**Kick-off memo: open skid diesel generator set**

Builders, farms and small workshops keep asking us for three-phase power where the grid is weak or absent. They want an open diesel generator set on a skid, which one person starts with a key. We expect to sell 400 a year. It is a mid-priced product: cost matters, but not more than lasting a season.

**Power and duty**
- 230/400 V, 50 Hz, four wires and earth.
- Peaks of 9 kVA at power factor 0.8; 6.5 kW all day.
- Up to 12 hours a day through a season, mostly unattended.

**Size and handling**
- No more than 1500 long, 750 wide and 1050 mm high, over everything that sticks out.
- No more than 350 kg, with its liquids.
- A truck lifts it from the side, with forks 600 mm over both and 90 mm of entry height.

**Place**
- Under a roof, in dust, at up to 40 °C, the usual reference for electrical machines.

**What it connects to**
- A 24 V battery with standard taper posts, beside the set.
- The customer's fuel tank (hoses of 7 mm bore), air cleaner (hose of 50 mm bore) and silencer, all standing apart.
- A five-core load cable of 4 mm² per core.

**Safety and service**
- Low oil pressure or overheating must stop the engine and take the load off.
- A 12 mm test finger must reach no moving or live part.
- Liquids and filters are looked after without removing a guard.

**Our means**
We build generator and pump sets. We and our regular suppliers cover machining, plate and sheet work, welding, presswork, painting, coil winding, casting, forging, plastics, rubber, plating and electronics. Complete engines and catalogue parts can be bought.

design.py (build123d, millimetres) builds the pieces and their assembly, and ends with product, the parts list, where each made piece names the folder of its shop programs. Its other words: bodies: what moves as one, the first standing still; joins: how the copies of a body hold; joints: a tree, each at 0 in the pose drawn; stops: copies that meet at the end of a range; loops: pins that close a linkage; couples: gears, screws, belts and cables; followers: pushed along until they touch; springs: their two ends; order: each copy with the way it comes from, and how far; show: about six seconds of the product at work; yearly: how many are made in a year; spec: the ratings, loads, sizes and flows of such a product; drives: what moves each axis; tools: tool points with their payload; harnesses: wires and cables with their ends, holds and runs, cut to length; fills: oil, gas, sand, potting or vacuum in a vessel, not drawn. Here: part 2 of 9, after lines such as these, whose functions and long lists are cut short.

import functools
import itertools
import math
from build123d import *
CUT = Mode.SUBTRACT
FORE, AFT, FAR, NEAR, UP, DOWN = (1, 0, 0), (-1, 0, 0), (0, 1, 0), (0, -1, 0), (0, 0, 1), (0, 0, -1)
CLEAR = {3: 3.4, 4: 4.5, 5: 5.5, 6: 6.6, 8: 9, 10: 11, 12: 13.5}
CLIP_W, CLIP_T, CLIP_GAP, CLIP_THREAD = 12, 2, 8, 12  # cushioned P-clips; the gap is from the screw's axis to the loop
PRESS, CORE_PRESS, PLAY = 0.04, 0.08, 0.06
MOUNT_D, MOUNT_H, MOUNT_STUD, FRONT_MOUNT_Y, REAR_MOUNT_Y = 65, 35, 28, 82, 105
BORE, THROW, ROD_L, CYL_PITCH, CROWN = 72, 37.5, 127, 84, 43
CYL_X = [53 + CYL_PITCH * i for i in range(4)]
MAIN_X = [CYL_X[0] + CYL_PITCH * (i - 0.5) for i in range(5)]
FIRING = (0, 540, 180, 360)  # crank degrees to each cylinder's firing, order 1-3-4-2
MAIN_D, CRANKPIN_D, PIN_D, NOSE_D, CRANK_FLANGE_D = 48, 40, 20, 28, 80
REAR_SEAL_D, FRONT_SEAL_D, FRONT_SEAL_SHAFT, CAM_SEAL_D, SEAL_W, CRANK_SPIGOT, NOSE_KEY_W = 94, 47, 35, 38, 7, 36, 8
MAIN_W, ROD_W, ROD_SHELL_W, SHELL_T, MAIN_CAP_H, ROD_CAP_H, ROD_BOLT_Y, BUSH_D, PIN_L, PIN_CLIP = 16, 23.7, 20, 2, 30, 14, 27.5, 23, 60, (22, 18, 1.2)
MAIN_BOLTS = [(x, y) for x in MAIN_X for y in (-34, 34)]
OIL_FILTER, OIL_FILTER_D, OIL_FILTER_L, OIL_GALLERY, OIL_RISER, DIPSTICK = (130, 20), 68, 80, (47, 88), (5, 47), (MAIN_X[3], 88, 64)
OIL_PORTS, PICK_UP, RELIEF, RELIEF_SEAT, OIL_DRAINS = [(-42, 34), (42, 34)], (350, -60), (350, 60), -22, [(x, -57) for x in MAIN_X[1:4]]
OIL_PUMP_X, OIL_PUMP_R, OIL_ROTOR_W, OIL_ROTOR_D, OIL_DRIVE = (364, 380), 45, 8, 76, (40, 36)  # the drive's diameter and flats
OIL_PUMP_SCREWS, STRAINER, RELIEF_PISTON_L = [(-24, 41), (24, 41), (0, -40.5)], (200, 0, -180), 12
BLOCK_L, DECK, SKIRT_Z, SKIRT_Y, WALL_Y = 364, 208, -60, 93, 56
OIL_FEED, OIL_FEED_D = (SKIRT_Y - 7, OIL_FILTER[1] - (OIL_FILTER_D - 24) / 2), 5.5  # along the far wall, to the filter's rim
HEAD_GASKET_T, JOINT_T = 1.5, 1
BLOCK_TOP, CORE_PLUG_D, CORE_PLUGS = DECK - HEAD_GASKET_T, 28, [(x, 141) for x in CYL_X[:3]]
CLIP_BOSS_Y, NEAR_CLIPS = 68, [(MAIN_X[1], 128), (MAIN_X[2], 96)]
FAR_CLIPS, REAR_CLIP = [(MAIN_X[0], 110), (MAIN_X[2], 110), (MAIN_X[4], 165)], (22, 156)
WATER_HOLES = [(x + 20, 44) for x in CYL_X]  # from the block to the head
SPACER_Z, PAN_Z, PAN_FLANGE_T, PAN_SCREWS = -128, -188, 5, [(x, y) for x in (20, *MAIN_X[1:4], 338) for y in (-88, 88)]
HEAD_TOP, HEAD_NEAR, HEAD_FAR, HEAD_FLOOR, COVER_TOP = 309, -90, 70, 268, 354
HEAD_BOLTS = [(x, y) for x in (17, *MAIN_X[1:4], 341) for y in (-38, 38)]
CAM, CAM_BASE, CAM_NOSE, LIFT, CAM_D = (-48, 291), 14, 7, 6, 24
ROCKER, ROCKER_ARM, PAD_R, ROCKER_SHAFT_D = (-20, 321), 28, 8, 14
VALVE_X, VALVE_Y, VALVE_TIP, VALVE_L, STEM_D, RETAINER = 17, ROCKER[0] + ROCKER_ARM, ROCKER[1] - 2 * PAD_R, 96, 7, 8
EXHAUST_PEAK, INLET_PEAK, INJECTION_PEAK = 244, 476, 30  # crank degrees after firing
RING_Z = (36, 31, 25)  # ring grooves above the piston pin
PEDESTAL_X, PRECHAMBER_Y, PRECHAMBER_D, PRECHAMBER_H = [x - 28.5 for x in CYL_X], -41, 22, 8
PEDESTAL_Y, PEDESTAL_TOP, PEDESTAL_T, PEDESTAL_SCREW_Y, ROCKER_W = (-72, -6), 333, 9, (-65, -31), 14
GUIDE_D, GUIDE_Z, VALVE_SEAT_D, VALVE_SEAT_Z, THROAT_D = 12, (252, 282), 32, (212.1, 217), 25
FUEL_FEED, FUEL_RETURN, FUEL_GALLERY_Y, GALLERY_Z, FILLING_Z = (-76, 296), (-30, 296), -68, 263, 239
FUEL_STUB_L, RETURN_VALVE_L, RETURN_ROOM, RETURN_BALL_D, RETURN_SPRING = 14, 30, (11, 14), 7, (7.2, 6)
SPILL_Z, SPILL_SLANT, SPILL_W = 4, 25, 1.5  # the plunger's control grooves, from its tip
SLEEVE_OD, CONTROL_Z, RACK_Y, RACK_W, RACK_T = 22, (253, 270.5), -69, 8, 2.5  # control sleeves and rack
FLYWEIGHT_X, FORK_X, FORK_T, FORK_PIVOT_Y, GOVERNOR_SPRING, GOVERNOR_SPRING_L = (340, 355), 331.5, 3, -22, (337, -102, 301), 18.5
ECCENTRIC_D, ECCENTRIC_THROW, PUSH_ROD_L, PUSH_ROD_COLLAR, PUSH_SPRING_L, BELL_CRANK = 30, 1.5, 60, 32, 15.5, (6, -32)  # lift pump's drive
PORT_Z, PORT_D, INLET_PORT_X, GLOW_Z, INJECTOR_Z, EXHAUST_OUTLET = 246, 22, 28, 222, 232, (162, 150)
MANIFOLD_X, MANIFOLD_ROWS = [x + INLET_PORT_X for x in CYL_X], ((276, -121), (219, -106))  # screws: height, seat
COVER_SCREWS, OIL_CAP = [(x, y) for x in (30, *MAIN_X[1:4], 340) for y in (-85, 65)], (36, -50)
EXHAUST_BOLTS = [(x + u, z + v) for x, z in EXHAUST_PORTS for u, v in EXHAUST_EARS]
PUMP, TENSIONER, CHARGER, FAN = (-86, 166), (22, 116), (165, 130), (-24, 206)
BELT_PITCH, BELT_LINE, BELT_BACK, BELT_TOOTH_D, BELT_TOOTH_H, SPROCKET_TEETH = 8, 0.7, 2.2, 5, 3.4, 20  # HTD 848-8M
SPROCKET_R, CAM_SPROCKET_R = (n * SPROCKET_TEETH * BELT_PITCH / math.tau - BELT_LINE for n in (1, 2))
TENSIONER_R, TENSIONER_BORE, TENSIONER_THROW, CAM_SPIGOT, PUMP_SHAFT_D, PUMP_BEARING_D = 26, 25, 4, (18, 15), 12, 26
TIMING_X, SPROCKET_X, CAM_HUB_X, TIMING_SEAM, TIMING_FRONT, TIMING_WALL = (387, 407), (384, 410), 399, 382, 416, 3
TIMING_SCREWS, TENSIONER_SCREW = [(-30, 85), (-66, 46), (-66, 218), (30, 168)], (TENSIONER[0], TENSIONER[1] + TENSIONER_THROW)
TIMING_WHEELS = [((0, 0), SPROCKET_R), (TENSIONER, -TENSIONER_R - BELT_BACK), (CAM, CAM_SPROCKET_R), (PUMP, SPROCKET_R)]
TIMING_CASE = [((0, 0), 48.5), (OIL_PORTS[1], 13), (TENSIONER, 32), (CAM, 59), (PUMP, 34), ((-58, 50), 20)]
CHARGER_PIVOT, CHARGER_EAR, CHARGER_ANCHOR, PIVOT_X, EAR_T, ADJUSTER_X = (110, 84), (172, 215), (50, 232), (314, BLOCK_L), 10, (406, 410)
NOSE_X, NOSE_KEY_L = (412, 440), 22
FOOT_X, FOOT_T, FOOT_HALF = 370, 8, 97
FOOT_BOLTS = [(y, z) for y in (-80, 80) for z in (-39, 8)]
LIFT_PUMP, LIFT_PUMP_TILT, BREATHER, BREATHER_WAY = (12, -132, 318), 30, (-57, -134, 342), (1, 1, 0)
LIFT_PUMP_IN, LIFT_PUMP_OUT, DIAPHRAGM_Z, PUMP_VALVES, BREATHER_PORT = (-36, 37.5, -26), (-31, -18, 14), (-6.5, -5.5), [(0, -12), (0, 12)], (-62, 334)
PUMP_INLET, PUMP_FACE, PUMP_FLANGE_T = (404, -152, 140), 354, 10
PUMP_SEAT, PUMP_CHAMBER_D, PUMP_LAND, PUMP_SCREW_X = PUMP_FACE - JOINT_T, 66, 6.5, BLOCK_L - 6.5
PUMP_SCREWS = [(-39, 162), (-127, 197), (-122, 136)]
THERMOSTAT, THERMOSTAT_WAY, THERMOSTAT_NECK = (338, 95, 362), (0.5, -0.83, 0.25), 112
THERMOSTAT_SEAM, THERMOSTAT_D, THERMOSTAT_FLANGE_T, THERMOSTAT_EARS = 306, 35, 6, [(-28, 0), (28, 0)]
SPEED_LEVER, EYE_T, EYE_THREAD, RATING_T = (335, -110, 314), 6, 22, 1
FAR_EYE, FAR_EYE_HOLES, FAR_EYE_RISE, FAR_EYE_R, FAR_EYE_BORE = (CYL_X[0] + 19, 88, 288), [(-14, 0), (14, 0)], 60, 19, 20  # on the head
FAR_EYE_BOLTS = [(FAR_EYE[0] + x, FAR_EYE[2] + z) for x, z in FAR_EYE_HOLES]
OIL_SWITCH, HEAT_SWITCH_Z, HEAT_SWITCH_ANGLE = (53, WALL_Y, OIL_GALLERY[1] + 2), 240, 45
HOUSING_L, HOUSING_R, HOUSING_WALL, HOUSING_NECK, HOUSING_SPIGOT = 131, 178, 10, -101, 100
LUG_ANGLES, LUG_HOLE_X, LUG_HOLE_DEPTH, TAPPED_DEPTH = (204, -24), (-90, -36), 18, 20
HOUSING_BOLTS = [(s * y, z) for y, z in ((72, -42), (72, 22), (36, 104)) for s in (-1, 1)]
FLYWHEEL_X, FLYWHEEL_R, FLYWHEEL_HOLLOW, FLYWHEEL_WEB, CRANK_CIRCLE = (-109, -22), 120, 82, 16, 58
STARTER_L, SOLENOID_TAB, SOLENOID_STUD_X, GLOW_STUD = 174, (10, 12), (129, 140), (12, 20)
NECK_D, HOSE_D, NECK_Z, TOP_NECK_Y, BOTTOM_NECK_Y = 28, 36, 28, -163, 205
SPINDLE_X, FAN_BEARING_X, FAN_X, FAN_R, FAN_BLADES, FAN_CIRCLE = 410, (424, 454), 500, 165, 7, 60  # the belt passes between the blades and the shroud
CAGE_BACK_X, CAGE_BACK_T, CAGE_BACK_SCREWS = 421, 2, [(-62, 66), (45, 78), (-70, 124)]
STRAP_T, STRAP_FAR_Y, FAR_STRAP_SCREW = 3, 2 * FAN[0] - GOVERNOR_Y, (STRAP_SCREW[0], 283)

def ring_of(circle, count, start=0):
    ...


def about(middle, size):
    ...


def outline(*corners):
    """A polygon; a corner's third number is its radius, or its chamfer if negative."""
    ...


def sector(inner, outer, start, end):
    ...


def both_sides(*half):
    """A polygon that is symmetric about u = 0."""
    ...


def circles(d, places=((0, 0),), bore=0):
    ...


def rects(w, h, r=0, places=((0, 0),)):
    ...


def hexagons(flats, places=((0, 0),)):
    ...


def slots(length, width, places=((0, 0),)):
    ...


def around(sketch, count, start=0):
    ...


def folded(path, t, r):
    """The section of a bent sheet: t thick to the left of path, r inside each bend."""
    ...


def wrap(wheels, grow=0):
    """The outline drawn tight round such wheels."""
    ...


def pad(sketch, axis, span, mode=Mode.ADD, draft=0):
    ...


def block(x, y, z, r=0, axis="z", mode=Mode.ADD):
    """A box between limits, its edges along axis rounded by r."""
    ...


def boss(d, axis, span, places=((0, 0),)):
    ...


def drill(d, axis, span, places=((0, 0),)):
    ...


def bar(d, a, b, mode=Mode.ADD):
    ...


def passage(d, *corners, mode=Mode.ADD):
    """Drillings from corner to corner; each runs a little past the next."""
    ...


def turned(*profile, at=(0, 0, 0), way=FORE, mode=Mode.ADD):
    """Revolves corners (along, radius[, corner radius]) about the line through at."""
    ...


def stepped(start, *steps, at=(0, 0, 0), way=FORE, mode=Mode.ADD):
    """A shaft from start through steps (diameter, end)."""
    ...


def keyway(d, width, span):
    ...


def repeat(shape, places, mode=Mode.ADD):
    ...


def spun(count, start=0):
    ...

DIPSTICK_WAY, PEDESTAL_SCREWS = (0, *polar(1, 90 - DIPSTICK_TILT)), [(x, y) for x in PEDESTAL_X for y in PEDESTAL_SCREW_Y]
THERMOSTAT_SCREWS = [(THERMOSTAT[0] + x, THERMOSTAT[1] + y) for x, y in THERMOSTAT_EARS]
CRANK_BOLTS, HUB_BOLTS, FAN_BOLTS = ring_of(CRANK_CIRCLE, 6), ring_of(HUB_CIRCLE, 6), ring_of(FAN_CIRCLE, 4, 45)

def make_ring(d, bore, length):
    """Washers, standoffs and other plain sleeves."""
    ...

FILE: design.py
def make_fuel_coupler():
    """A bulkhead quick coupler with two ears and the ring of its dust cap."""
    ears = [(-18, 0), (18, 0)]
    with BuildPart() as p:
        stepped(-26, (9, -16), (16, 0), (25, 10), (19, 22), (16, 25), (19, 32), way=NEAR)
        boss(14, "y", (-7, -4), ears)
        drill(9, "y", (-7, -4), ears)
        with Locations(Pos(22, -5.5, -19) * Rot(X=90)):
            Torus(13, 1)
        drill(6, "y", (-32, 26))
        drill(11, "y", (-32, -14))
    return p.part


def make_isolator():
    """The rubber bulges between its plates under the set's weight."""
    r = MOUNT_D / 2
    with BuildPart() as p:
        turned((0, 0), (0, r - 2), (2, r - 2), (MOUNT_H / 2, r + 3, 45), (MOUNT_H - 2, r - 2), (MOUNT_H, r - 2), (MOUNT_H, 0), way=UP)
        boss(10, "z", (-MOUNT_STUD, MOUNT_H + MOUNT_STUD))
    return p.part


@functools.cache
def make_battery_clamp(post_d, fused=False):
    """A shrouded clamp for a battery post, taper 1 in 9."""
    with BuildPart() as p:
        pad(wrap([((0, 0), 17), ((42, 0), 11)]), "z", (0, 17))
        boss(16, "x", (40, 62), [(0, 9)])
        pad(hexagons(10, [(-12, 9)]), "y", about(0, 40))
        if fused:
            block(about(30, 20), about(0, 18), (17, 27), 3)  # the take-off's cube fuse
        turned((0, 0), (0, post_d / 2), (17, (post_d - 17 / 9) / 2), (17, 0), way=UP, mode=CUT)
    return p.part


# Engine

def pump_cover(grow=0):
    """What the water pump covers of the block: the chamber's mouth, a land all round it, and the inner screw."""
    return wrap([(PUMP, PUMP_CHAMBER_D / 2 + PUMP_LAND), (PUMP_SCREWS[0], 8)], grow)


def pump_flange():
    with BuildSketch() as s:
        add(outline((-67, 124), (-67, 206), (-146, 206, 10), (-146, 130, 10)))
        add(pump_cover())
    return s.sketch


def make_cylinder_block():
    jacket_z, case_y, sender, number_pad = (120, 198), 82, (303, 100), (296, 157)
    pads, pockets = [(11, -36), (353, -8), (353, -36)], [(157 + CYL_PITCH / 2 * i, -32) for i in range(5)]
    with BuildPart() as jacket:
        block((20, 338), about(0, 100), jacket_z)
        boss(22, "y", (PUMP[0], -44), [(332, PUMP[1])])
        drill(CYL_PITCH + 2, "z", jacket_z, [(x, 0) for x in CYL_X])
        drill(18, "z", jacket_z, HEAD_BOLTS)
        boss(6, "y", about(0, 98), [(x, 130) for x in MAIN_X[1:4]])
    with BuildPart() as p:
        pad(both_sides((SKIRT_Y, SKIRT_Z), (SKIRT_Y, 25, 50), (WALL_Y, 72, 15), (WALL_Y, 174, 4), (66, 182, 4), (66, BLOCK_TOP)), "x", (0, BLOCK_L))
        pad(rects(14, 130, 6, [(x, 0) for x in MAIN_X]), "z", (50, 186))  # ribs under the head bolts
        pad(rects(30, 120, 3.5, [(x, 0) for x in MAIN_X[1:4]]), "z", (50, 186))
        for x in MAIN_X[1:4]:  # the ribs' flared roots
            pad(Pos(x, 0) * both_sides((25, 55), (15, 82)), "y", about(0, 120))
        block((4, BLOCK_L - 4), about(0, 2 * WALL_Y + 3), about(121, 2))  # parting seam
        pad(rects(26, 32, 2, [number_pad]), "y", (-WALL_Y - 3, 0))
        pad(Pos(*number_pad) * rects(5, 5, 1, [(7 * i, 7 * (j - 1.5)) for i in (-1, 0, 1) for j in range(4)]), "y", (-WALL_Y - 3, -WALL_Y - 2), CUT)
        boss(CORE_PLUG_D + 8, "y", about(0, 2 * WALL_Y + 4), CORE_PLUGS)
        pad(outline((-70, 50), (-85, 46, 3), (-SKIRT_Y + 3, 20), (-70, 20)), "x", about(CYL_X[2] - 5, 4))  # rib on the crankcase's shoulder
        boss(22, "y", (-WALL_Y - 9, 0), [sender])
        turned((312, 0), (312, 41, 7), (PUMP_SEAT, 41), (PUMP_SEAT, 0), at=(0, *PUMP))  # water pump chamber
        pad(pump_flange(), "x", (PUMP_SEAT - PUMP_FLANGE_T, PUMP_SEAT))
        pad(wrap([(PUMP, 16), (PUMP_SCREWS[1], 7)]), "x", (328, PUMP_SEAT))
        block((314, PUMP_SEAT), (PUMP[0] + 4, 0), about(PUMP[1] - 1, 82), 5, "y")
        boss(28, "x", (326, FOOT_X), FOOT_BOLTS)
        turned((320, 0), (320, 11, 8), (BLOCK_L, 11), (BLOCK_L, 0), at=(0, 8 - SKIRT_Y, 24))
        pad(rects(20, 20, 3, pads), "y", (-SKIRT_Y - 3, 0))
        pad(slots(34, 19, PAN_SCREWS), "z", (SKIRT_Z, SKIRT_Z + 8), draft=12)
        boss(HOUSING_SPIGOT, "x", (-8, 0))  # rear seal housing, the flywheel housing's spigot
        boss(OIL_FILTER_D + 2, "y", (0, SKIRT_Y + 4), [OIL_FILTER])
        pad(wrap([((58, 92), 13), (CHARGER_PIVOT, 11)]), "x", PIVOT_X)  # charger foot
        stepped(-32, (18, 0), at=DIPSTICK, way=DIPSTICK_WAY)
        for side, clips in ((-1, NEAR_CLIPS), (1, FAR_CLIPS)):
            boss(13, "y", (side * (WALL_Y - 1), side * CLIP_BOSS_Y), clips)
            drill(5, "y", (side * (CLIP_BOSS_Y - CLIP_THREAD), side * CLIP_BOSS_Y), clips)
            pad(rects(24, 36, 5, pockets), "y", (side * SKIRT_Y, side * (SKIRT_Y - 6)), CUT, draft=-20 * side)
            drill(CORE_PLUG_D, "y", (side * (WALL_Y - 8), side * (WALL_Y + 2)), CORE_PLUGS)
        drill(8, "y", (-WALL_Y - 9, -50), [sender])
        drill(6, "y", (-SKIRT_Y - 3, -SKIRT_Y + 4), pads)
        for x in CYL_X:
            pad(both_sides((case_y, SKIRT_Z), (case_y, 20, 45), (36, 78)), "x", about(x, CYL_PITCH - 23.8), CUT)
        block((22, 336), about(0, 2 * case_y), (SKIRT_Z, 0), mode=CUT)
        pad(rects(MAIN_W, 84, places=[(x, 0) for x in MAIN_X]), "z", (SKIRT_Z, 0), CUT)
        boss(OIL_FEED_D + 7.5, "x", (OIL_FILTER[0] - 6, RELIEF[0]), [OIL_FEED])  # beads inside the wall, over the oil drillings
        pad(slots(OIL_FILTER[0] - MAIN_X[1] + 24, 24, [((OIL_FILTER[0] + MAIN_X[1]) / 2, OIL_FILTER[1])]), "y", (case_y - 4, case_y + 2))
        drill(BORE, "z", (60, DECK), [(x, 0) for x in CYL_X])
        stepped(-8, (REAR_SEAL_D, SEAL_W - 8), (CRANK_FLANGE_D + 0.2, 0), (MAIN_D + 2 * SHELL_T, MAIN_X[-1] + MAIN_W / 2), (MAIN_D + 0.2, BLOCK_L), mode=CUT)
        add(jacket.part, mode=CUT)
        drill(PUMP_CHAMBER_D, "x", (322, PUMP_SEAT), [PUMP])
        pad(pump_cover(0.5), "x", (PUMP_SEAT, BLOCK_L), CUT)
        drill(6, "x", (PUMP_SEAT - 13, PUMP_SEAT), PUMP_SCREWS)
        drill(8, "z", (jacket_z[1] - 1, DECK), WATER_HOLES)
        drill(10, "z", (DECK - 34, DECK), HEAD_BOLTS)
        drill(10, "z", (0, 22), MAIN_BOLTS)
        drill(6, "z", (SKIRT_Z, SKIRT_Z + 14), PAN_SCREWS)
        drill(6, "x", (BLOCK_L - 10, BLOCK_L), OIL_PUMP_SCREWS + [place for place in TIMING_SCREWS if place[1] < DECK])
        drill(10, "x", (0, 20), HOUSING_BOLTS)
        drill(10, "x", (FOOT_X - 22, FOOT_X), FOOT_BOLTS)
        drill(16, "y", (SKIRT_Y - 9, SKIRT_Y + 4), [OIL_FILTER])
        stepped(-90, (8, 0), at=DIPSTICK, way=DIPSTICK_WAY, mode=CUT)
        drill(5, "x", (0, CLIP_THREAD), [REAR_CLIP])
        drill(8.2, "x", PIVOT_X, [CHARGER_PIVOT])
        add(oil_ways(), mode=CUT)
    return p.part


def oil_ways():
    """The block's drillings."""
    (x, z), (wall, low), (suction, delivery) = OIL_FILTER, OIL_FEED, OIL_PORTS
    with BuildPart() as p:
        passage(10, (*PICK_UP, SKIRT_Z), (*PICK_UP, 0), (PICK_UP[0], *suction), (BLOCK_L, *suction))  # pick-up to pump
        passage(7, (BLOCK_L, *delivery), (RELIEF[0], *delivery), (*RELIEF, 8), (*RELIEF, RELIEF_SEAT))  # pump to relief valve
        boss(12, "z", (SKIRT_Z, RELIEF_SEAT), [RELIEF])
        boss(5, "x", (330, RELIEF[0]), [(RELIEF[1], RELIEF_SEAT - 7)])
        passage(OIL_FEED_D, (*RELIEF, low), (RELIEF[0], wall, low), (x, wall, low), (x, SKIRT_Y + 2, low))  # on to the filter's rim
        pad(circles(OIL_FILTER_D - 17, [OIL_FILTER], bore=OIL_FILTER_D - 31), "y", (SKIRT_Y, SKIRT_Y + 4))
        passage(OIL_FEED_D, (x, wall, z - 2), (MAIN_X[1], wall, z - 2), (MAIN_X[1], OIL_GALLERY[0], z - 2), (MAIN_X[1], *OIL_GALLERY))  # the filter's middle to the gallery, inside the bearing's web
        boss(10, "x", (2, BLOCK_L - 4), [OIL_GALLERY])
        boss(4, "y", (OIL_GALLERY[0], WALL_Y), [OIL_SWITCH[::2]])
        boss(4, "z", (OIL_GALLERY[1], DECK), [OIL_RISER])
        for web in MAIN_X:
            bar(5, (web, *OIL_GALLERY), (web, 0, 0))
        boss(8, "z", (30, DECK), OIL_DRAINS)  # back from the head
        boss(14, "x", (CYL_X[0], CYL_X[-1]), [(OIL_DRAINS[0][1], 30)])
    return p.part


def make_core_plug():
    with BuildPart() as p:
        boss(CORE_PLUG_D, "z", (-6, -0.5))
        turned((-4.5, 0), (-4.5, CORE_PLUG_D / 2 - 1.5, 1.5), (0, CORE_PLUG_D / 2 - 1.5), (0, 0), way=UP, mode=CUT)
    return p.part


def make_shaft_seal(shaft, d):
    """Drawn free: its jacket is larger than the bore, and its lip smaller than the shaft."""
    lip, jacket = shaft / 2 - 0.6, d / 2 + 0.2
    with BuildPart() as p:
        turned((0, lip + 1.6), (0, jacket), (SEAL_W, jacket), (SEAL_W, jacket - 2), (2, jacket - 2), (2, lip + 3), (6, lip + 2.6), (5, lip), way=UP)
    return p.part


def make_main_cap():
    with BuildPart() as p:
        pad(both_sides((42, 0), (42, -MAIN_CAP_H), (24, -MAIN_CAP_H), (14, -42, 8)), "x", about(0, MAIN_W))
        drill(MAIN_D + 2 * SHELL_T, "x", about(0, MAIN_W))
        drill(CLEAR[10], "z", (-MAIN_CAP_H, 0), [(0, y) for _, y in MAIN_BOLTS[:2]])
    return p.part


def make_main_shell():
    """The upper half of a main bearing, with an oil hole and a groove."""
    with BuildPart() as p:
        pad(sector(MAIN_D / 2, MAIN_D / 2 + SHELL_T, 0, 180), "x", about(0, MAIN_W))
        drill(MAIN_D + SHELL_T, "x", about(0, 3))
        bar(5, (0, *OIL_GALLERY), (0, 0, 0), CUT)
    return p.part


@functools.cache
def make_plain_shell(d, width):
    with BuildPart() as p:
        pad(sector(d / 2, d / 2 + SHELL_T, 0, 180), "x", about(0, width))
    return p.part


def flatted(d, flats):
    """The section of a shaft with two flats."""
    return circles(d) & rects(d + 2, flats)


def make_crankshaft():
    throws = [Pos(x, 0, 0) * Rot(X=firing) for x, firing in zip(CYL_X, FIRING)]
    with BuildPart() as crank:
        for span in ((-30, -12), (12, 30)):
            pad(wrap([((0, 0), 30), ((0, THROW), 26)]), "x", span)
            pad(circles(124) & both_sides((26, 18), (64, -14), (64, -64)), "x", span)  # counterweight
        boss(CRANKPIN_D - PLAY, "x", (-12, 12), [(0, THROW)])
    with BuildPart() as drilling:  # from a main journal to its crankpin
        bar(5, (-CYL_PITCH / 2 - 2, 0, -MAIN_D / 2 - 4), (2, 0, THROW + CRANKPIN_D / 2 + 4))
    with BuildPart() as p:
        stepped(FLYWHEEL_X[1] - 6, (CRANK_SPIGOT - PLAY, FLYWHEEL_X[1]), (CRANK_FLANGE_D, -1), (MAIN_D - PLAY, MAIN_X[0] + 12))
        repeat(crank.part, throws)
        for x in MAIN_X[1:]:
            boss(MAIN_D - PLAY, "x", about(x, 24))
        stepped(MAIN_X[-1], (MAIN_D - PLAY, BLOCK_L - 0.2), (FRONT_SEAL_SHAFT, TIMING_SEAM), (NOSE_D - 0.03, NOSE_X[1]))
        pad(flatted(*OIL_DRIVE), "x", (MAIN_X[-1], BLOCK_L + OIL_ROTOR_W - 0.2))
        pad(slots(NOSE_KEY_L, NOSE_KEY_W, [(sum(span) / 2, 0) for span in (SPROCKET_X, NOSE_X)]), "z", about(NOSE_D / 2, 7), CUT)
        repeat(drilling.part, throws, CUT)
        drill(12, "x", (NOSE_X[1] - 30, NOSE_X[1]))
        drill(10, "x", (FLYWHEEL_X[1], -4), CRANK_BOLTS)
    return p.part


def make_connecting_rod():
    """The origin is in the big end."""
    with BuildPart() as p:
        pad(both_sides((34, 0), (34, 18, 3), (13, 32, 20), (8, ROD_L - 8)), "x", about(0, 16))
        pad(sector(CRANKPIN_D / 2, 28, 0, 180), "x", about(0, ROD_W))
        boss(30, "x", about(0, 22), [(0, ROD_L)])
        for side in (-1, 1):
            pad(both_sides((8, 38, 3), (4.5, ROD_L - 20, 3)), "x", (side * 3, side * 8), CUT)
        drill(CRANKPIN_D + 2 * SHELL_T, "x", about(0, ROD_W))
        drill(BUSH_D, "x", about(0, ROD_W), [(0, ROD_L)])
        drill(8, "z", (0, 30), [(0, -ROD_BOLT_Y), (0, ROD_BOLT_Y)])
    return p.part


def make_rod_cap():
    bolts = [(0, -ROD_BOLT_Y), (0, ROD_BOLT_Y)]
    with BuildPart() as p:
        pad(sector(CRANKPIN_D / 2, 28, 180, 360), "x", about(0, ROD_W))
        block(about(0, 16), about(0, 68), (-ROD_CAP_H, 0))
        drill(CRANKPIN_D + 2 * SHELL_T, "x", about(0, ROD_W))
        drill(8.2, "z", (-ROD_CAP_H, 0), bolts)
        drill(14, "z", (-28, -ROD_CAP_H), bolts)
    return p.part


def make_piston():
    """The origin is on the pin."""
    with BuildPart() as p:
        boss(BORE - 0.1, "z", (-22, CROWN))
        for z in RING_Z:
            pad(circles(BORE, bore=BORE - 6), "z", (z, z + 2), CUT)
        block(about(0, 22.4), about(0, 56), (-22, CROWN - 10), 8, mode=CUT)
        drill(BORE - 8, "z", (-22, -15))
        drill(PIN_D, "x", about(0, BORE))
        for side in (-1, 1):
            drill(PIN_CLIP[0], "x", (side * PIN_L / 2, side * (PIN_L / 2 + PIN_CLIP[2])))
        pad(circles(24, [(-11, -4), (11, -4)]) + rects(9, 30, 4, [(0, -19)]), "z", (CROWN - 2, CROWN), CUT)  # swirl dish under the prechamber
    return p.part


def make_head_gasket():
    with BuildPart() as p:
        block((0, BLOCK_L), about(0, 132), (BLOCK_TOP, DECK))
        for d, places in ((BORE + 1, [(x, 0) for x in CYL_X]), (CLEAR[10], HEAD_BOLTS), (8, WATER_HOLES + OIL_DRAINS), (4, [OIL_RISER])):
            drill(d, "z", (BLOCK_TOP, DECK), places)
    return p.part


def head_ways():
    """The head's drillings: oil to the rocker shaft and the camshaft's bearings, and fuel past the four injectors."""
    rear, front = OIL_RISER[0] - 1, CYL_X[-1] + 12
    with BuildPart() as p:
        passage(4, (*OIL_RISER, DECK), (*OIL_RISER, GALLERY_Z), (OIL_RISER[0], ROCKER[0], GALLERY_Z), (front, ROCKER[0], GALLERY_Z))
        for x in PEDESTAL_X:
            boss(3, "z", (GALLERY_Z, ROCKER[1]), [(x, ROCKER[0])])
            bar(2.5, (x, ROCKER[0], GALLERY_Z), (x, *CAM))
        passage(5, (-FUEL_STUB_L, *FUEL_FEED), (rear, *FUEL_FEED), (rear, FUEL_FEED[0], GALLERY_Z), (front, FUEL_FEED[0], GALLERY_Z), (front, FUEL_GALLERY_Y, GALLERY_Z),
                (rear, FUEL_GALLERY_Y, GALLERY_Z), (rear, FUEL_RETURN[0], GALLERY_Z), (rear, *FUEL_RETURN), (-FUEL_STUB_L, *FUEL_RETURN))
        for x in CYL_X:
            bar(3, (x, FUEL_GALLERY_Y, GALLERY_Z), (x, CAM[0] - 8, FILLING_Z - 1))
        boss(8, "z", (DECK, HEAD_FLOOR), OIL_DRAINS)
    return p.part


def make_cylinder_head():
    jacket_z = DECK + 6, DECK + 22
    with BuildPart() as ports:
        for s in (-1, 1):
            stepped(DECK, (VALVE_SEAT_D, VALVE_SEAT_Z[1]), (THROAT_D, PORT_Z + 12), (GUIDE_D, HEAD_FLOOR), at=(s * VALVE_X, VALVE_Y, 0), way=UP)
        bar(PORT_D, (VALVE_X, VALVE_Y, PORT_Z), (INLET_PORT_X, HEAD_NEAR - 3, PORT_Z))
        boss(PORT_D, "y", (VALVE_Y, HEAD_FAR), [(-VALVE_X, PORT_Z)])
        stepped(DECK, (PRECHAMBER_D + 4, DECK + PRECHAMBER_H), (PRECHAMBER_D, GLOW_Z + 7), at=(0, PRECHAMBER_Y, 0), way=UP)
        stepped(GLOW_Z, (6, INJECTOR_Z), (18, CONTROL_Z[0]), (SLEEVE_OD + PLAY, HEAD_FLOOR), at=(0, CAM[0], 0), way=UP)
        boss(10, "y", (HEAD_NEAR, -48), [(0, GLOW_Z)])
    with BuildPart() as jacket:
        block((24, 335), (-72, 57), jacket_z, 4, "x")
        drill(VALVE_SEAT_D + 7, "z", jacket_z, [(x + s * VALVE_X, VALVE_Y) for x in CYL_X for s in (-1, 1)])
        pad(rects(PRECHAMBER_D + 11, 70, 16, [(x, PRECHAMBER_Y - 18.5) for x in CYL_X]), "z", jacket_z, CUT)
        drill(18, "z", jacket_z, HEAD_BOLTS)
        drill(14, "z", jacket_z, OIL_DRAINS)
        boss(8, "z", (DECK, jacket_z[0]), WATER_HOLES)
        boss(14, "y", (50, HEAD_FAR), [(327, DECK + 14)])
    with BuildPart() as p:
        block((0, BLOCK_L), (HEAD_NEAR, HEAD_FAR), (DECK, HEAD_TOP), 4)
        block((30, 288), (HEAD_NEAR - 8, 0), (HEAD_TOP - 5, HEAD_TOP), 4)
        boss(12, "y", (HEAD_NEAR - 3, 0), [(x, 297) for x in MAIN_X[1:3]])
        boss(8, "x", (-FUEL_STUB_L, 0), [FUEL_FEED, FUEL_RETURN])
        boss(20, "x", (BLOCK_L, ADJUSTER_X[0]), [CHARGER_ANCHOR])
        pad(wrap([(place, 10) for place in FAR_EYE_BOLTS]), "y", (HEAD_FAR, FAR_EYE[1]))
        block((8, BLOCK_L - 8), (HEAD_NEAR + 10, HEAD_FAR - 10), (HEAD_FLOOR, HEAD_TOP), 8, mode=CUT)
        for x in PEDESTAL_X:
            block(about(x, PEDESTAL_T), (HEAD_NEAR + 10, PEDESTAL_Y[1]), (HEAD_FLOOR, CAM[1]))
        stepped(HEAD_FLOOR, (10, CAM[1] - 5.1), (6, CAM[1] + 6), at=(FORK_X, FORK_PIVOT_Y, 0), way=UP)
        block((CYL_X[0], CYL_X[-1]), about(RACK_Y, RACK_W + 0.1), (CONTROL_Z[1], CONTROL_Z[1] + RACK_T + 0.1), mode=CUT)
        pad(wrap([((335, -76), 5), ((353, HEAD_NEAR), 5)]), "z", about(CAM[1], 10), CUT)  # window for the governor's fork
        repeat(ports.part, [Pos(x, 0, 0) for x in CYL_X], CUT)
        add([jacket.part, head_ways()], mode=CUT)
        drill(CLEAR[10], "z", (DECK, HEAD_FLOOR), HEAD_BOLTS)
        drill(17, "z", (HEAD_FLOOR - 11, HEAD_FLOOR), HEAD_BOLTS)
        drill(CAM_D + PLAY, "x", (10, BLOCK_L), [CAM])
        block((BLOCK_L - 8, BLOCK_L), about(CAM[0], CAM_D + 4), (CAM[1], HEAD_TOP), mode=CUT)
        drill(5, "z", (CAM[1] - 9, CAM[1]), PEDESTAL_SCREWS)
        drill(6 + PLAY, "y", (HEAD_NEAR, CAM[0]), [(LIFT_PUMP[0], CAM[1])])
        drill(6, "y", (HEAD_NEAR, HEAD_NEAR + 9.5), [(x, z) for x in MANIFOLD_X for z, _ in MANIFOLD_ROWS])
        drill(8, "y", (HEAD_FAR - 9.5, HEAD_FAR), EXHAUST_BOLTS)
        drill(6, "z", (HEAD_TOP - 12, HEAD_TOP), COVER_SCREWS)
        drill(6, "x", (BLOCK_L - 10, BLOCK_L), [place for place in TIMING_SCREWS if place[1] > DECK])
        drill(8, "x", (ADJUSTER_X[0] - TAPPED_DEPTH, ADJUSTER_X[0]), [CHARGER_ANCHOR])
        drill(8, "y", (FAR_EYE[1] - EYE_THREAD, FAR_EYE[1]), FAR_EYE_BOLTS)
    return p.part


def make_pedestal():
    """A camshaft bearing's cap, which also carries the rocker shaft."""
    span = about(0, PEDESTAL_T)
    with BuildPart() as p:
        pad(outline((PEDESTAL_Y[0], CAM[1]), (PEDESTAL_Y[1], CAM[1]), (PEDESTAL_Y[1], PEDESTAL_TOP, 10), (PEDESTAL_Y[0], PEDESTAL_TOP, 2)), "x", span)
        drill(CAM_D + PLAY, "x", span, [CAM])
        drill(ROCKER_SHAFT_D, "x", span, [ROCKER])
        drill(3, "z", (CAM[1], ROCKER[1]), [(0, ROCKER[0])])
        drill(CLEAR[5], "z", (CAM[1], PEDESTAL_TOP), [(0, y) for y in PEDESTAL_SCREW_Y])
    return p.part


def make_cam_plug():
    """Shuts the head's front wall over the camshaft; the cam cover holds it down."""
    span = BLOCK_L - 8, BLOCK_L
    with BuildPart() as p:
        block(span, about(CAM[0], CAM_D + 4), (CAM[1], HEAD_TOP))
        drill(CAM_D + PLAY, "x", span, [CAM])
    return p.part


def make_return_valve():
    """On the gallery's outlet: once the solenoid has shut the feed, the injectors can draw nothing back, and the engine stops. The origin is on the ball's seat."""
    room, long = RETURN_ROOM
    with BuildPart() as p:
        pad(hexagons(17), "z", (-10, long + 2))
        boss(8, "z", (long + 2, RETURN_VALVE_L))
        stepped(-10, (8, 0), (room, long), (5, RETURN_VALVE_L), way=UP, mode=CUT)
    return p.part


def make_return_ball():
    with BuildPart() as p:
        Sphere(RETURN_BALL_D / 2)
    return p.part


def ball_rise(bore):
    """How far the return valve's ball has its middle from a bore's mouth that it lies in."""
    return math.sqrt(RETURN_BALL_D ** 2 - bore ** 2) / 2


def make_prechamber():
    """The chamber's lower half, with its throat slanted toward the cylinder."""
    with BuildPart() as p:
        turned((0, 0), (0, PRECHAMBER_D / 2 + 2), (PRECHAMBER_H, PRECHAMBER_D / 2 + 2), (PRECHAMBER_H, PRECHAMBER_D / 2), (4, PRECHAMBER_D / 2, 3), (4, 0), way=UP)
        bar(5, (0, 10, -2), (0, 3, 7), CUT)
    return p.part


def make_valve_seat():
    low, high = VALVE_SEAT_Z
    with BuildPart() as p:
        turned((0, THROAT_D / 2, -2.4), (0, VALVE_SEAT_D / 2), (high - low, VALVE_SEAT_D / 2), (high - low, THROAT_D / 2), way=UP)
    return p.part


def make_stem_seal():
    """The origin is on the guide's top."""
    with BuildPart() as p:
        turned((-4, GUIDE_D / 2), (-4, 7), (1, 7), (3, STEM_D / 2 + 1), (3, STEM_D / 2), (0, STEM_D / 2 + 1), (0, GUIDE_D / 2), way=UP)
    return p.part


def lobe_gap(angle, y, z):
    """How far a follower's pad at (y, z) stands off a cam lobe whose nose is turned by angle from upright."""
    v = Vector(0, y - CAM[0], z - CAM[1]).rotate(Axis.X, -angle)
    reach = CAM_BASE + LIFT - CAM_NOSE
    rise = (CAM_BASE - CAM_NOSE) / reach
    run = math.sqrt(1 - rise ** 2)
    along = run * v.Z - rise * abs(v.Y)
    if along < 0:
        return v.length - CAM_BASE - PAD_R
    if along > run * reach:
        return math.hypot(v.Y, v.Z - reach) - CAM_NOSE - PAD_R
    return run * abs(v.Y) + rise * v.Z - CAM_BASE - PAD_R


def first_free(gap, most):
    """The least travel at which gap(travel) opens."""
    least = 0
    for _ in range(20):
        middle = (least + most) / 2
        least, most = (least, middle) if gap(middle) >= 0 else (middle, most)
    return round(most, 3)


def rocker_pad(side, tilt):
    v = Vector(0, side * ROCKER_ARM, -PAD_R).rotate(Axis.X, -tilt)
    return ROCKER[0] + v.Y, ROCKER[1] + v.Z


VALVE_LOBES = [(x + s * VALVE_X, (firing + peak) / 2) for x, firing in zip(CYL_X, FIRING) for s, peak in ((-1, EXHAUST_PEAK), (1, INLET_PEAK))]
PUMP_LOBES = [(x, 180 + (firing + INJECTION_PEAK) / 2) for x, firing in zip(CYL_X, FIRING)]
ROCKER_TILTS = [(x, first_free(lambda tilt: lobe_gap(a, *rocker_pad(-1, tilt)), 15)) for x, a in VALVE_LOBES]
VALVE_LIFTS = [(x, round(VALVE_TIP + PAD_R - rocker_pad(1, tilt)[1], 2)) for x, tilt in ROCKER_TILTS]
PLUNGER_Z, PLUNGER_COLLAR, PLUNGER_SEAT = CAM[1] - CAM_BASE - PAD_R, 9.5, INJECTOR_Z + 12
PLUNGER_LIFTS = [(x, first_free(lambda lift: lobe_gap(a, CAM[0], PLUNGER_Z - lift), LIFT + 1)) for x, a in PUMP_LOBES]


def make_camshaft():
    lobe = wrap([((0, 0), CAM_BASE), ((0, CAM_BASE + LIFT - CAM_NOSE), CAM_NOSE)])
    with BuildPart() as p:
        boss(CAM_D, "x", (LIFT_PUMP[0], SPROCKET_X[0]))
        pad(flatted(*CAM_SPIGOT), "x", (SPROCKET_X[0], CAM_HUB_X - 1))
        boss(ECCENTRIC_D, "x", about(LIFT_PUMP[0], 7.6), [(-ECCENTRIC_THROW, 0)])
        for x, angle in VALVE_LOBES + PUMP_LOBES:
            pad(Rot(Z=angle) * lobe, "x", about(x, 11))
        drill(10, "x", (CAM_HUB_X - 25, CAM_HUB_X))
    return p.part

def make_flyweight_carrier():
    """Pressed on the camshaft, with a pivot pin between two cheeks for each weight."""
    front = FLYWEIGHT_X[1]
    with BuildPart() as clevis:
        block((front - 9, front), about(0, 15), (14, 19))
        block((front - 9, front), about(0, 10.2), (14, 19), mode=CUT)
        boss(3, "y", about(0, 15), [(front - 6, 16.5)])
    with BuildPart() as p:
        pad(circles(42, bore=CAM_D), "x", (front - 2.5, front))
        repeat(clevis.part, spun(4))
    return p.part


def make_flyweight():
    """As it swings outward, its toe pushes the thrust sleeve aft."""
    back, pivot = FLYWEIGHT_X[0], FLYWEIGHT_X[1] - 6
    with BuildPart() as p:
        pad(outline((back - 3, 14.5), (pivot - 1.5, 14.5), (pivot - 1.5, 12.3), (pivot + 2.8, 12.3, 1), (pivot + 2.8, 20, 2.5), (back - 3, 20, 2)), "y", about(0, 10))
        drill(3 + PLAY, "y", about(0, 10), [(pivot, 16.5)])
    return p.part


def make_thrust_sleeve():
    with BuildPart() as p:
        stepped(FORK_X + FORK_T / 2 + PLAY, (36, FORK_X + 4), (28, FLYWEIGHT_X[1] - 7.5))
        drill(CAM_D + PLAY, "x", (FORK_X, FLYWEIGHT_X[1]))
    return p.part


def make_governor_fork():
    """Balances the thrust sleeve against the speed spring; its finger moves the rack."""
    (x, y, z), span = GOVERNOR_SPRING, about(FORK_X, FORK_T)
    tail = x + GOVERNOR_SPRING_L
    with BuildPart() as p:
        pad(folded([(span[0], FORK_PIVOT_Y), (span[0], -74), (tail, -94), (tail, y)], FORK_T, 2), "z", about(CAM[1], 6))
        boss(10, "z", about(CAM[1], 10), [(FORK_X, FORK_PIVOT_Y)])
        boss(36, "x", span, [CAM])
        block(span, about(RACK_Y, 3), (CONTROL_Z[1], CAM[1]))
        block((tail, tail + FORK_T), about(y, 10), (CAM[1] - 3, z + 5))
        drill(CAM_D + 4, "x", span, [CAM])
        drill(6 + PLAY, "z", about(CAM[1], 10), [(FORK_X, FORK_PIVOT_Y)])
    return p.part


def make_fuel_rack():
    with BuildPart() as p:
        block((CYL_X[0] - 8, FORK_X + 5), about(RACK_Y, RACK_W), (0, RACK_T))
        pad(rects(3 + PLAY, 5, places=[(x, RACK_Y) for x in (*CYL_X, FORK_X)]), "z", (0, RACK_T), CUT)
    return p.part


def make_control_sleeve():
    """Guides a plunger, and turns it by its vane as the rack moves."""
    (low, high), pin = CONTROL_Z, (0, RACK_Y - CAM[0])
    with BuildPart() as p:
        boss(SLEEVE_OD, "z", CONTROL_Z)
        pad(wrap([((0, 0), 8), (pin, 3)]), "z", (HEAD_FLOOR + 0.2, high))
        boss(3, "z", (high, high + RACK_T), [pin])
        drill(2 * PAD_R + PLAY, "z", CONTROL_Z)
        block(about(0, 3.1), (0, SLEEVE_OD), (low, high - 3), mode=CUT)
    return p.part


def make_rocker():
    with BuildPart() as p:
        pad(both_sides((ROCKER_ARM, -7), (ROCKER_ARM + 3, -1), (4, 10)), "x", about(0, 10))
        boss(2 * PAD_R, "x", about(0, 10), [(s * ROCKER_ARM, -PAD_R) for s in (-1, 1)])
        boss(22, "x", about(0, 13.6))
        drill(ROCKER_SHAFT_D + PLAY, "x", about(0, 14))
    return p.part


def make_rocker_shaft():
    """Rockers, spacers and pedestals are threaded on against its head."""
    head = CYL_X[-1] + VALVE_X + ROCKER_W / 2
    with BuildPart() as p:
        stepped(18, (ROCKER_SHAFT_D, head), (18, head + 6))
        drill(6, "x", (21, head))
        drill(3, "z", (-ROCKER_SHAFT_D, 0), [(x, 0) for x in PEDESTAL_X + [x for x, _ in VALVE_LOBES]])
    return p.part


def make_valve():
    """The origin is at the stem's tip."""
    r = STEM_D / 2
    with BuildPart() as p:
        turned((0, 0), (0, r), (-4, r), (-4, r - 1), (-7, r - 1), (-7, r), (10 - VALVE_L, r, 6), (5.5 - VALVE_L, 12.5), (3 - VALVE_L, 15), (-VALVE_L, 15), (-VALVE_L, 0), way=UP)
    return p.part


def make_valve_collet():
    """One half of the cone that locks the retainer in the stem's groove."""
    r = STEM_D / 2
    with BuildPart() as p:
        turned((-3, r), (-3, 6), (-RETAINER, 5), (-RETAINER, r), (-7, r), (-7, r - 1), (-4, r - 1), (-4, r), way=UP)
        split(bisect_by=Plane.YZ.offset(0.2))
    return p.part


def make_spring_retainer():
    with BuildPart() as p:
        turned((-3, 6), (-3, 10, -1), (-RETAINER, 10), (-RETAINER, 7.4), (-RETAINER - 2, 7.4), (-RETAINER - 2, 4.6), way=UP)
    return p.part


def make_valve_spring(lift):
    return make_ring(20, 15, VALVE_TIP - RETAINER - HEAD_FLOOR - lift)


def make_injector():
    """Barrel and nozzle; the plunger pumps once it has covered the filling port."""
    # Without the nozzle's needle and the delivery valve
    port, top = FILLING_Z - INJECTOR_Z, CONTROL_Z[0] - INJECTOR_Z
    with BuildPart() as p:
        stepped(-4, (6, 0), (18, port - 2), (14, port + 3), (18, top), way=UP)
        pad(circles(15, bore=9), "z", (PLUNGER_SEAT - INJECTOR_Z, top), CUT)
        drill(6 + PLAY, "z", (2, top))
        drill(2.5, "y", about(0, 18), [(0, port)])
        drill(1, "z", (-4, 2))
    return p.part


def make_plunger():
    """With its domed tappet, and a vane for the control sleeve. Delivery ends when the slanted grooves reach the ports: after 0.6 of stroke, 17 mm3, as it stands."""
    tip = -28
    with BuildPart() as spill:
        pad(Pos(0, tip + SPILL_Z) * Rot(Z=SPILL_SLANT) * rects(8, SPILL_W), "y", (2, 4))
    with BuildPart() as p:
        Sphere(PAD_R, arc_size1=0, align=(Align.CENTER, Align.CENTER, Align.MIN))
        stepped(tip, (6, -PLUNGER_COLLAR), (2 * PAD_R, 0), way=UP)
        block(about(0, 3), (0, SLEEVE_OD / 2 - 0.5), (-PLUNGER_COLLAR, -4))
        repeat(spill.part, [Rot(Z=a) for a in (0, 180)], CUT)
        drill(SPILL_W, "z", (tip, tip + SPILL_Z + 1))
        drill(1, "y", about(0, 6), [(0, tip + SPILL_Z)])
    return p.part


def make_plunger_spring(lift):
    return make_ring(14, 10, PLUNGER_Z - PLUNGER_COLLAR - PLUNGER_SEAT - lift)


def make_glow_plug():
    with BuildPart() as p:
        stepped(-48, (5, -34), (10, 7), (8, GLOW_STUD[0]), (4, GLOW_STUD[1]), way=NEAR)
        pad(hexagons(12), "y", (-7, 0))
    return p.part


COVER_X, COVER_ROOM = (6, BLOCK_L - 8), ((10, BLOCK_L - 12), (-74, 54))


def make_cam_cover():
    seat = HEAD_TOP + JOINT_T
    with BuildPart() as p:
        block((COVER_X[0] - 2, COVER_X[1] + 4), (HEAD_NEAR, HEAD_FAR), (seat, seat + 6), 4)
        block(COVER_X, (HEAD_NEAR, HEAD_FAR), (seat, COVER_TOP), 14)
        fillet(p.edges().group_by(Axis.Z)[-1], 7)
        pad(rects(18, 28, 7, [(u, v + math.copysign(6, v)) for u, v in COVER_SCREWS]), "z", (HEAD_TOP + 22, COVER_TOP), CUT)
        block((30, 288), (HEAD_NEAR - 8, 0), (seat, seat + 5), 4)
        pad(rects(240, 4, places=[(200, v) for v in (-55, -25, 5, 35)]), "z", (COVER_TOP - 1, COVER_TOP + 2))
        block(*COVER_ROOM, (HEAD_TOP, COVER_TOP - 4), 10, mode=CUT)
        drill(45, "x", (FLYWEIGHT_X[0], COVER_X[1]), [CAM])
        drill(CLEAR[6], "z", (HEAD_TOP, COVER_TOP), COVER_SCREWS)
        drill(28, "z", (COVER_TOP - 4, COVER_TOP), [OIL_CAP])
        drill(12, "x", (0, 20), [BREATHER_PORT])
    return p.part


def make_cover_gasket():
    with BuildPart() as p:
        block((COVER_X[0] - 2, COVER_X[1] + 4), (HEAD_NEAR, HEAD_FAR), (0, JOINT_T), 4)
        block((COVER_ROOM[0][0], COVER_X[1]), COVER_ROOM[1], (0, JOINT_T), 10, mode=CUT)
        drill(CLEAR[6], "z", (0, JOINT_T), COVER_SCREWS)
    return p.part


def make_oil_cap():
    with BuildPart() as p:
        stepped(-6, (28, 0), (40, 9), way=UP)
        drill(6, "z", (2, 9), ring_of(42, 12))
    return p.part


def make_timing_case():
    """The back of the belt's housing; it carries the fan's spindle, the tensioner and the camshaft's seal."""
    span, clip = (BLOCK_L, TIMING_SEAM), (TIMING_SEAM - 7, 68)
    with BuildPart() as p:
        pad(wrap(TIMING_CASE), "x", span)
        pad(circles(13, [clip], bore=6), "y", (-91, -78))  # boss for a cable clip
        pad(wrap(TIMING_CASE, -TIMING_WALL), "x", (BLOCK_L + TIMING_WALL, TIMING_SEAM), CUT)
        pad(oil_pump_outline(0.3), "x", span, CUT)
        boss(36, "x", (BLOCK_L, SPINDLE_X), [FAN])
        boss(CAM_SEAL_D + 8, "x", (BLOCK_L, BLOCK_L + TIMING_WALL + SEAL_W), [CAM])
        boss(TENSIONER_BORE + 6, "x", (BLOCK_L, SPROCKET_X[0] - 0.2), [TENSIONER])
        boss(13, "x", span, TIMING_SCREWS)
        stepped(BLOCK_L, (CAM_D + 1, BLOCK_L + TIMING_WALL), (CAM_SEAL_D, TIMING_SEAM), at=(0, *CAM), mode=CUT)
        drill(PUMP_BEARING_D + 8.4, "x", span, [PUMP])
        drill(16, "x", (SPINDLE_X - 28, SPINDLE_X), [FAN])
        drill(8, "x", (BLOCK_L, SPROCKET_X[0]), [TENSIONER_SCREW])
        drill(CLEAR[6], "x", span, TIMING_SCREWS)
    return p.part


def make_timing_cover():
    inside = TIMING_FRONT - TIMING_WALL
    with BuildPart() as p:
        pad(wrap(TIMING_CASE), "x", (TIMING_SEAM, TIMING_FRONT))
        fillet(p.edges().group_by(Axis.X)[-1], 4)
        pad(wrap(TIMING_CASE, -TIMING_WALL), "x", (TIMING_SEAM, inside), CUT)
        boss(13, "x", (TIMING_SEAM, inside), TIMING_SCREWS)
        boss(14, "x", (inside - 2, CAGE_BACK_X), CAGE_BACK_SCREWS)
        drill(6, "x", (inside - 2, CAGE_BACK_X), CAGE_BACK_SCREWS)
        drill(CLEAR[6], "x", (TIMING_SEAM, TIMING_FRONT), TIMING_SCREWS)
        drill(10.5, "x", (TIMING_FRONT - 6, TIMING_FRONT), TIMING_SCREWS)
        drill(42, "x", (inside, TIMING_FRONT), [FAN])
        drill(53, "x", (inside, TIMING_FRONT))
    return p.part


@functools.cache
def belt_teeth():
    """The middle of each of the timing belt's round teeth."""
    inside = wrap(TIMING_WHEELS, BELT_LINE).face()
    line, count = inside.outer_wire(), round(inside.outer_wire().length / BELT_PITCH)
    steps = [(line @ (i / count), (line % (i / count)).rotate(Axis.Z, 90) * (BELT_LINE + BELT_TOOTH_H - BELT_TOOTH_D / 2)) for i in range(count)]
    side = 1 if inside.is_inside(steps[0][0] + steps[0][1]) else -1
    return [tuple(point + left * side)[:2] for point, left in steps]


def sprocket(centre, r, teeth):
    """A toothed rim, turned so that the belt's teeth lie in its grooves."""
    y, z = min(((y - centre[0], z - centre[1]) for y, z in belt_teeth()), key=lambda tooth: math.hypot(*tooth))
    return circles(2 * r) - circles(BELT_TOOTH_D + 0.6, ring_of(2 * math.hypot(y, z), teeth, math.degrees(math.atan2(z, y))))


def make_crank_sprocket():
    span = TIMING_SEAM, NOSE_X[0]
    with BuildPart() as p:
        pad(sprocket((0, 0), SPROCKET_R, SPROCKET_TEETH), "x", SPROCKET_X)
        for flange in zip(span, SPROCKET_X):
            boss(2 * SPROCKET_R + 7, "x", flange)
        drill(NOSE_D, "x", span)
        keyway(NOSE_D, NOSE_KEY_W, span)
    return p.part


def make_cam_sprocket():
    with BuildPart() as p:
        pad(sprocket(CAM, CAM_SPROCKET_R, 2 * SPROCKET_TEETH), "x", SPROCKET_X)
        turned((CAM_HUB_X, 0), (CAM_HUB_X, 17), (SPROCKET_X[0] + 6, 19, 2), (SPROCKET_X[0] + 6, 41, 2), (SPROCKET_X[1], 42), (SPROCKET_X[1], 0), mode=CUT)
        drill(16, "x", SPROCKET_X, ring_of(60, 6))
        pad(flatted(*CAM_SPIGOT), "x", SPROCKET_X, CUT)
    return p.part


def make_pump_sprocket():
    with BuildPart() as p:
        pad(sprocket(PUMP, SPROCKET_R, SPROCKET_TEETH) - flatted(PUMP_SHAFT_D, PUMP_SHAFT_D - 2), "x", SPROCKET_X)
    return p.part


def make_timing_belt():
    with BuildPart() as p:
        pad(wrap(TIMING_WHEELS, BELT_BACK), "x", TIMING_X)
        pad(wrap(TIMING_WHEELS) - circles(BELT_TOOTH_D, belt_teeth()), "x", TIMING_X, CUT)
    return p.part


def make_tensioner():
    """A plain pulley on the belt's back."""
    with BuildPart() as p:
        boss(2 * TENSIONER_R, "x", SPROCKET_X)
        stepped(SPROCKET_X[0], (TENSIONER_BORE, CAM_HUB_X), (2 * TENSIONER_R - 8, SPROCKET_X[1]), mode=CUT)
    return p.part


def make_tensioner_eccentric():
    """Turned by its hexagon until the belt is tight, then clamped by its screw."""
    with BuildPart() as p:
        boss(TENSIONER_BORE - PLAY, "x", (SPROCKET_X[0] - 0.2, CAM_HUB_X + 0.2))
        pad(hexagons(30), "x", (CAM_HUB_X + 0.2, CAM_HUB_X + 4))
        drill(CLEAR[8], "x", (TIMING_SEAM, SPROCKET_X[1]), [(0, TENSIONER_THROW)])
    return p.part


def make_water_pump():
    x, y, z = PUMP_INLET
    screws = [(385, 197), (381, 157)]
    with BuildPart() as p:
        pad(outline((BLOCK_L, z + 2), (430, z + 2, 20), (426, 208, 24), (BLOCK_L, 208)), "y", (y, -118))
        fillet(p.edges().group_by(Axis.Y)[0].filter_by_position(Axis.X, BLOCK_L + 1, 440), 9)
        pad(pump_flange(), "x", (PUMP_FACE, BLOCK_L))
        pad(wrap(TIMING_CASE, 0.5), "x", (BLOCK_L, 440), CUT)
        boss(PUMP_BEARING_D + 8, "x", (BLOCK_L, TIMING_SEAM + 1), [PUMP])
        pad(wrap([(screws[0], 8), ((380, 177), 13), (screws[1], 8)]), "y", (-158, -140))  # heater port's blank
        boss(10, "y", (-164, -158), screws)
        pad(hexagons(5, screws), "y", (-164, -161), CUT)
        turned((-40, 0), (-40, 19, 16), (2, 19), (2, NECK_D / 2), (28, NECK_D / 2), (28, 0), at=PUMP_INLET, way=DOWN)
        drill(22, "z", (z - 28, 172), [(x, y)])
        bar(18, (x, y + 2, 163), (372, -134, 168), CUT)
        bar(16, (378, -134, 168), (359, -130, 168), CUT)
        block((356, 362), (-136, -104), about(168, 20), 2, "y", CUT)
        block((PUMP_FACE, 358), (-117, -104), about(168, 20), 4, "x", CUT)
        stepped(PUMP_FACE, (PUMP_SHAFT_D + 1, 356), (PUMP_BEARING_D, TIMING_SEAM + 1), at=(0, *PUMP), mode=CUT)
        drill(CLEAR[6], "x", (PUMP_FACE, BLOCK_L), PUMP_SCREWS)
        drill(10.5, "x", (PUMP_SCREW_X, 440), PUMP_SCREWS)
    return p.part


def make_pump_gasket():
    with BuildPart() as p:
        pad(pump_flange(), "x", (PUMP_SEAT, PUMP_FACE))
        drill(PUMP_CHAMBER_D, "x", (PUMP_SEAT, PUMP_FACE), [PUMP])
        drill(CLEAR[6], "x", (PUMP_SEAT, PUMP_FACE), PUMP_SCREWS)
    return p.part


def make_pump_rotor():
    """The impeller, open toward the inlet, and its shaft."""
    with BuildPart() as p:
        stepped(334, (54, 337), (16, 353.8), (PUMP_SHAFT_D, SPROCKET_X[0]))
        pad(around(rects(23, 3, places=[(18, 0)]), 6), "x", (337, 352))
        pad(flatted(PUMP_SHAFT_D, PUMP_SHAFT_D - 2), "x", SPROCKET_X)
    return p.part


def thermostat_flange():
    return Pos(*THERMOSTAT[:2]) * wrap([(THERMOSTAT_EARS[0], 7), ((0, 0), 23), (THERMOSTAT_EARS[1], 7), ((0, 0), 23)])


def make_thermostat_housing():
    x, y, _ = THERMOSTAT
    with BuildPart() as p:
        block((312, BLOCK_L - 6), (HEAD_FAR, y + 6), (DECK + 2, 272), 8, "y")
        boss(42, "z", (DECK + 2, THERMOSTAT_SEAM), [(x, y)])
        pad(thermostat_flange(), "z", (THERMOSTAT_SEAM - 10, THERMOSTAT_SEAM))
        block((350, 392), (HEAD_FAR, STRAP_FAR_Y), about(FAR_STRAP_SCREW[1], 22))
        stepped(DECK + 6, (30, THERMOSTAT_SEAM - 1), (THERMOSTAT_D, THERMOSTAT_SEAM), at=(x, y, 0), way=UP, mode=CUT)
        drill(6, "z", (THERMOSTAT_SEAM - 10, THERMOSTAT_SEAM), THERMOSTAT_SCREWS)
        drill(14, "y", (HEAD_FAR, y), [(327, DECK + 14)])
        drill(6, "y", (HEAD_FAR, STRAP_FAR_Y), [FAR_STRAP_SCREW])
    return p.part


def make_thermostat_gasket():
    with BuildPart() as p:
        pad(thermostat_flange() - circles(THERMOSTAT_D, [THERMOSTAT[:2]]) - circles(CLEAR[6], THERMOSTAT_SCREWS), "z", (THERMOSTAT_SEAM, THERMOSTAT_SEAM + JOINT_T))
    return p.part
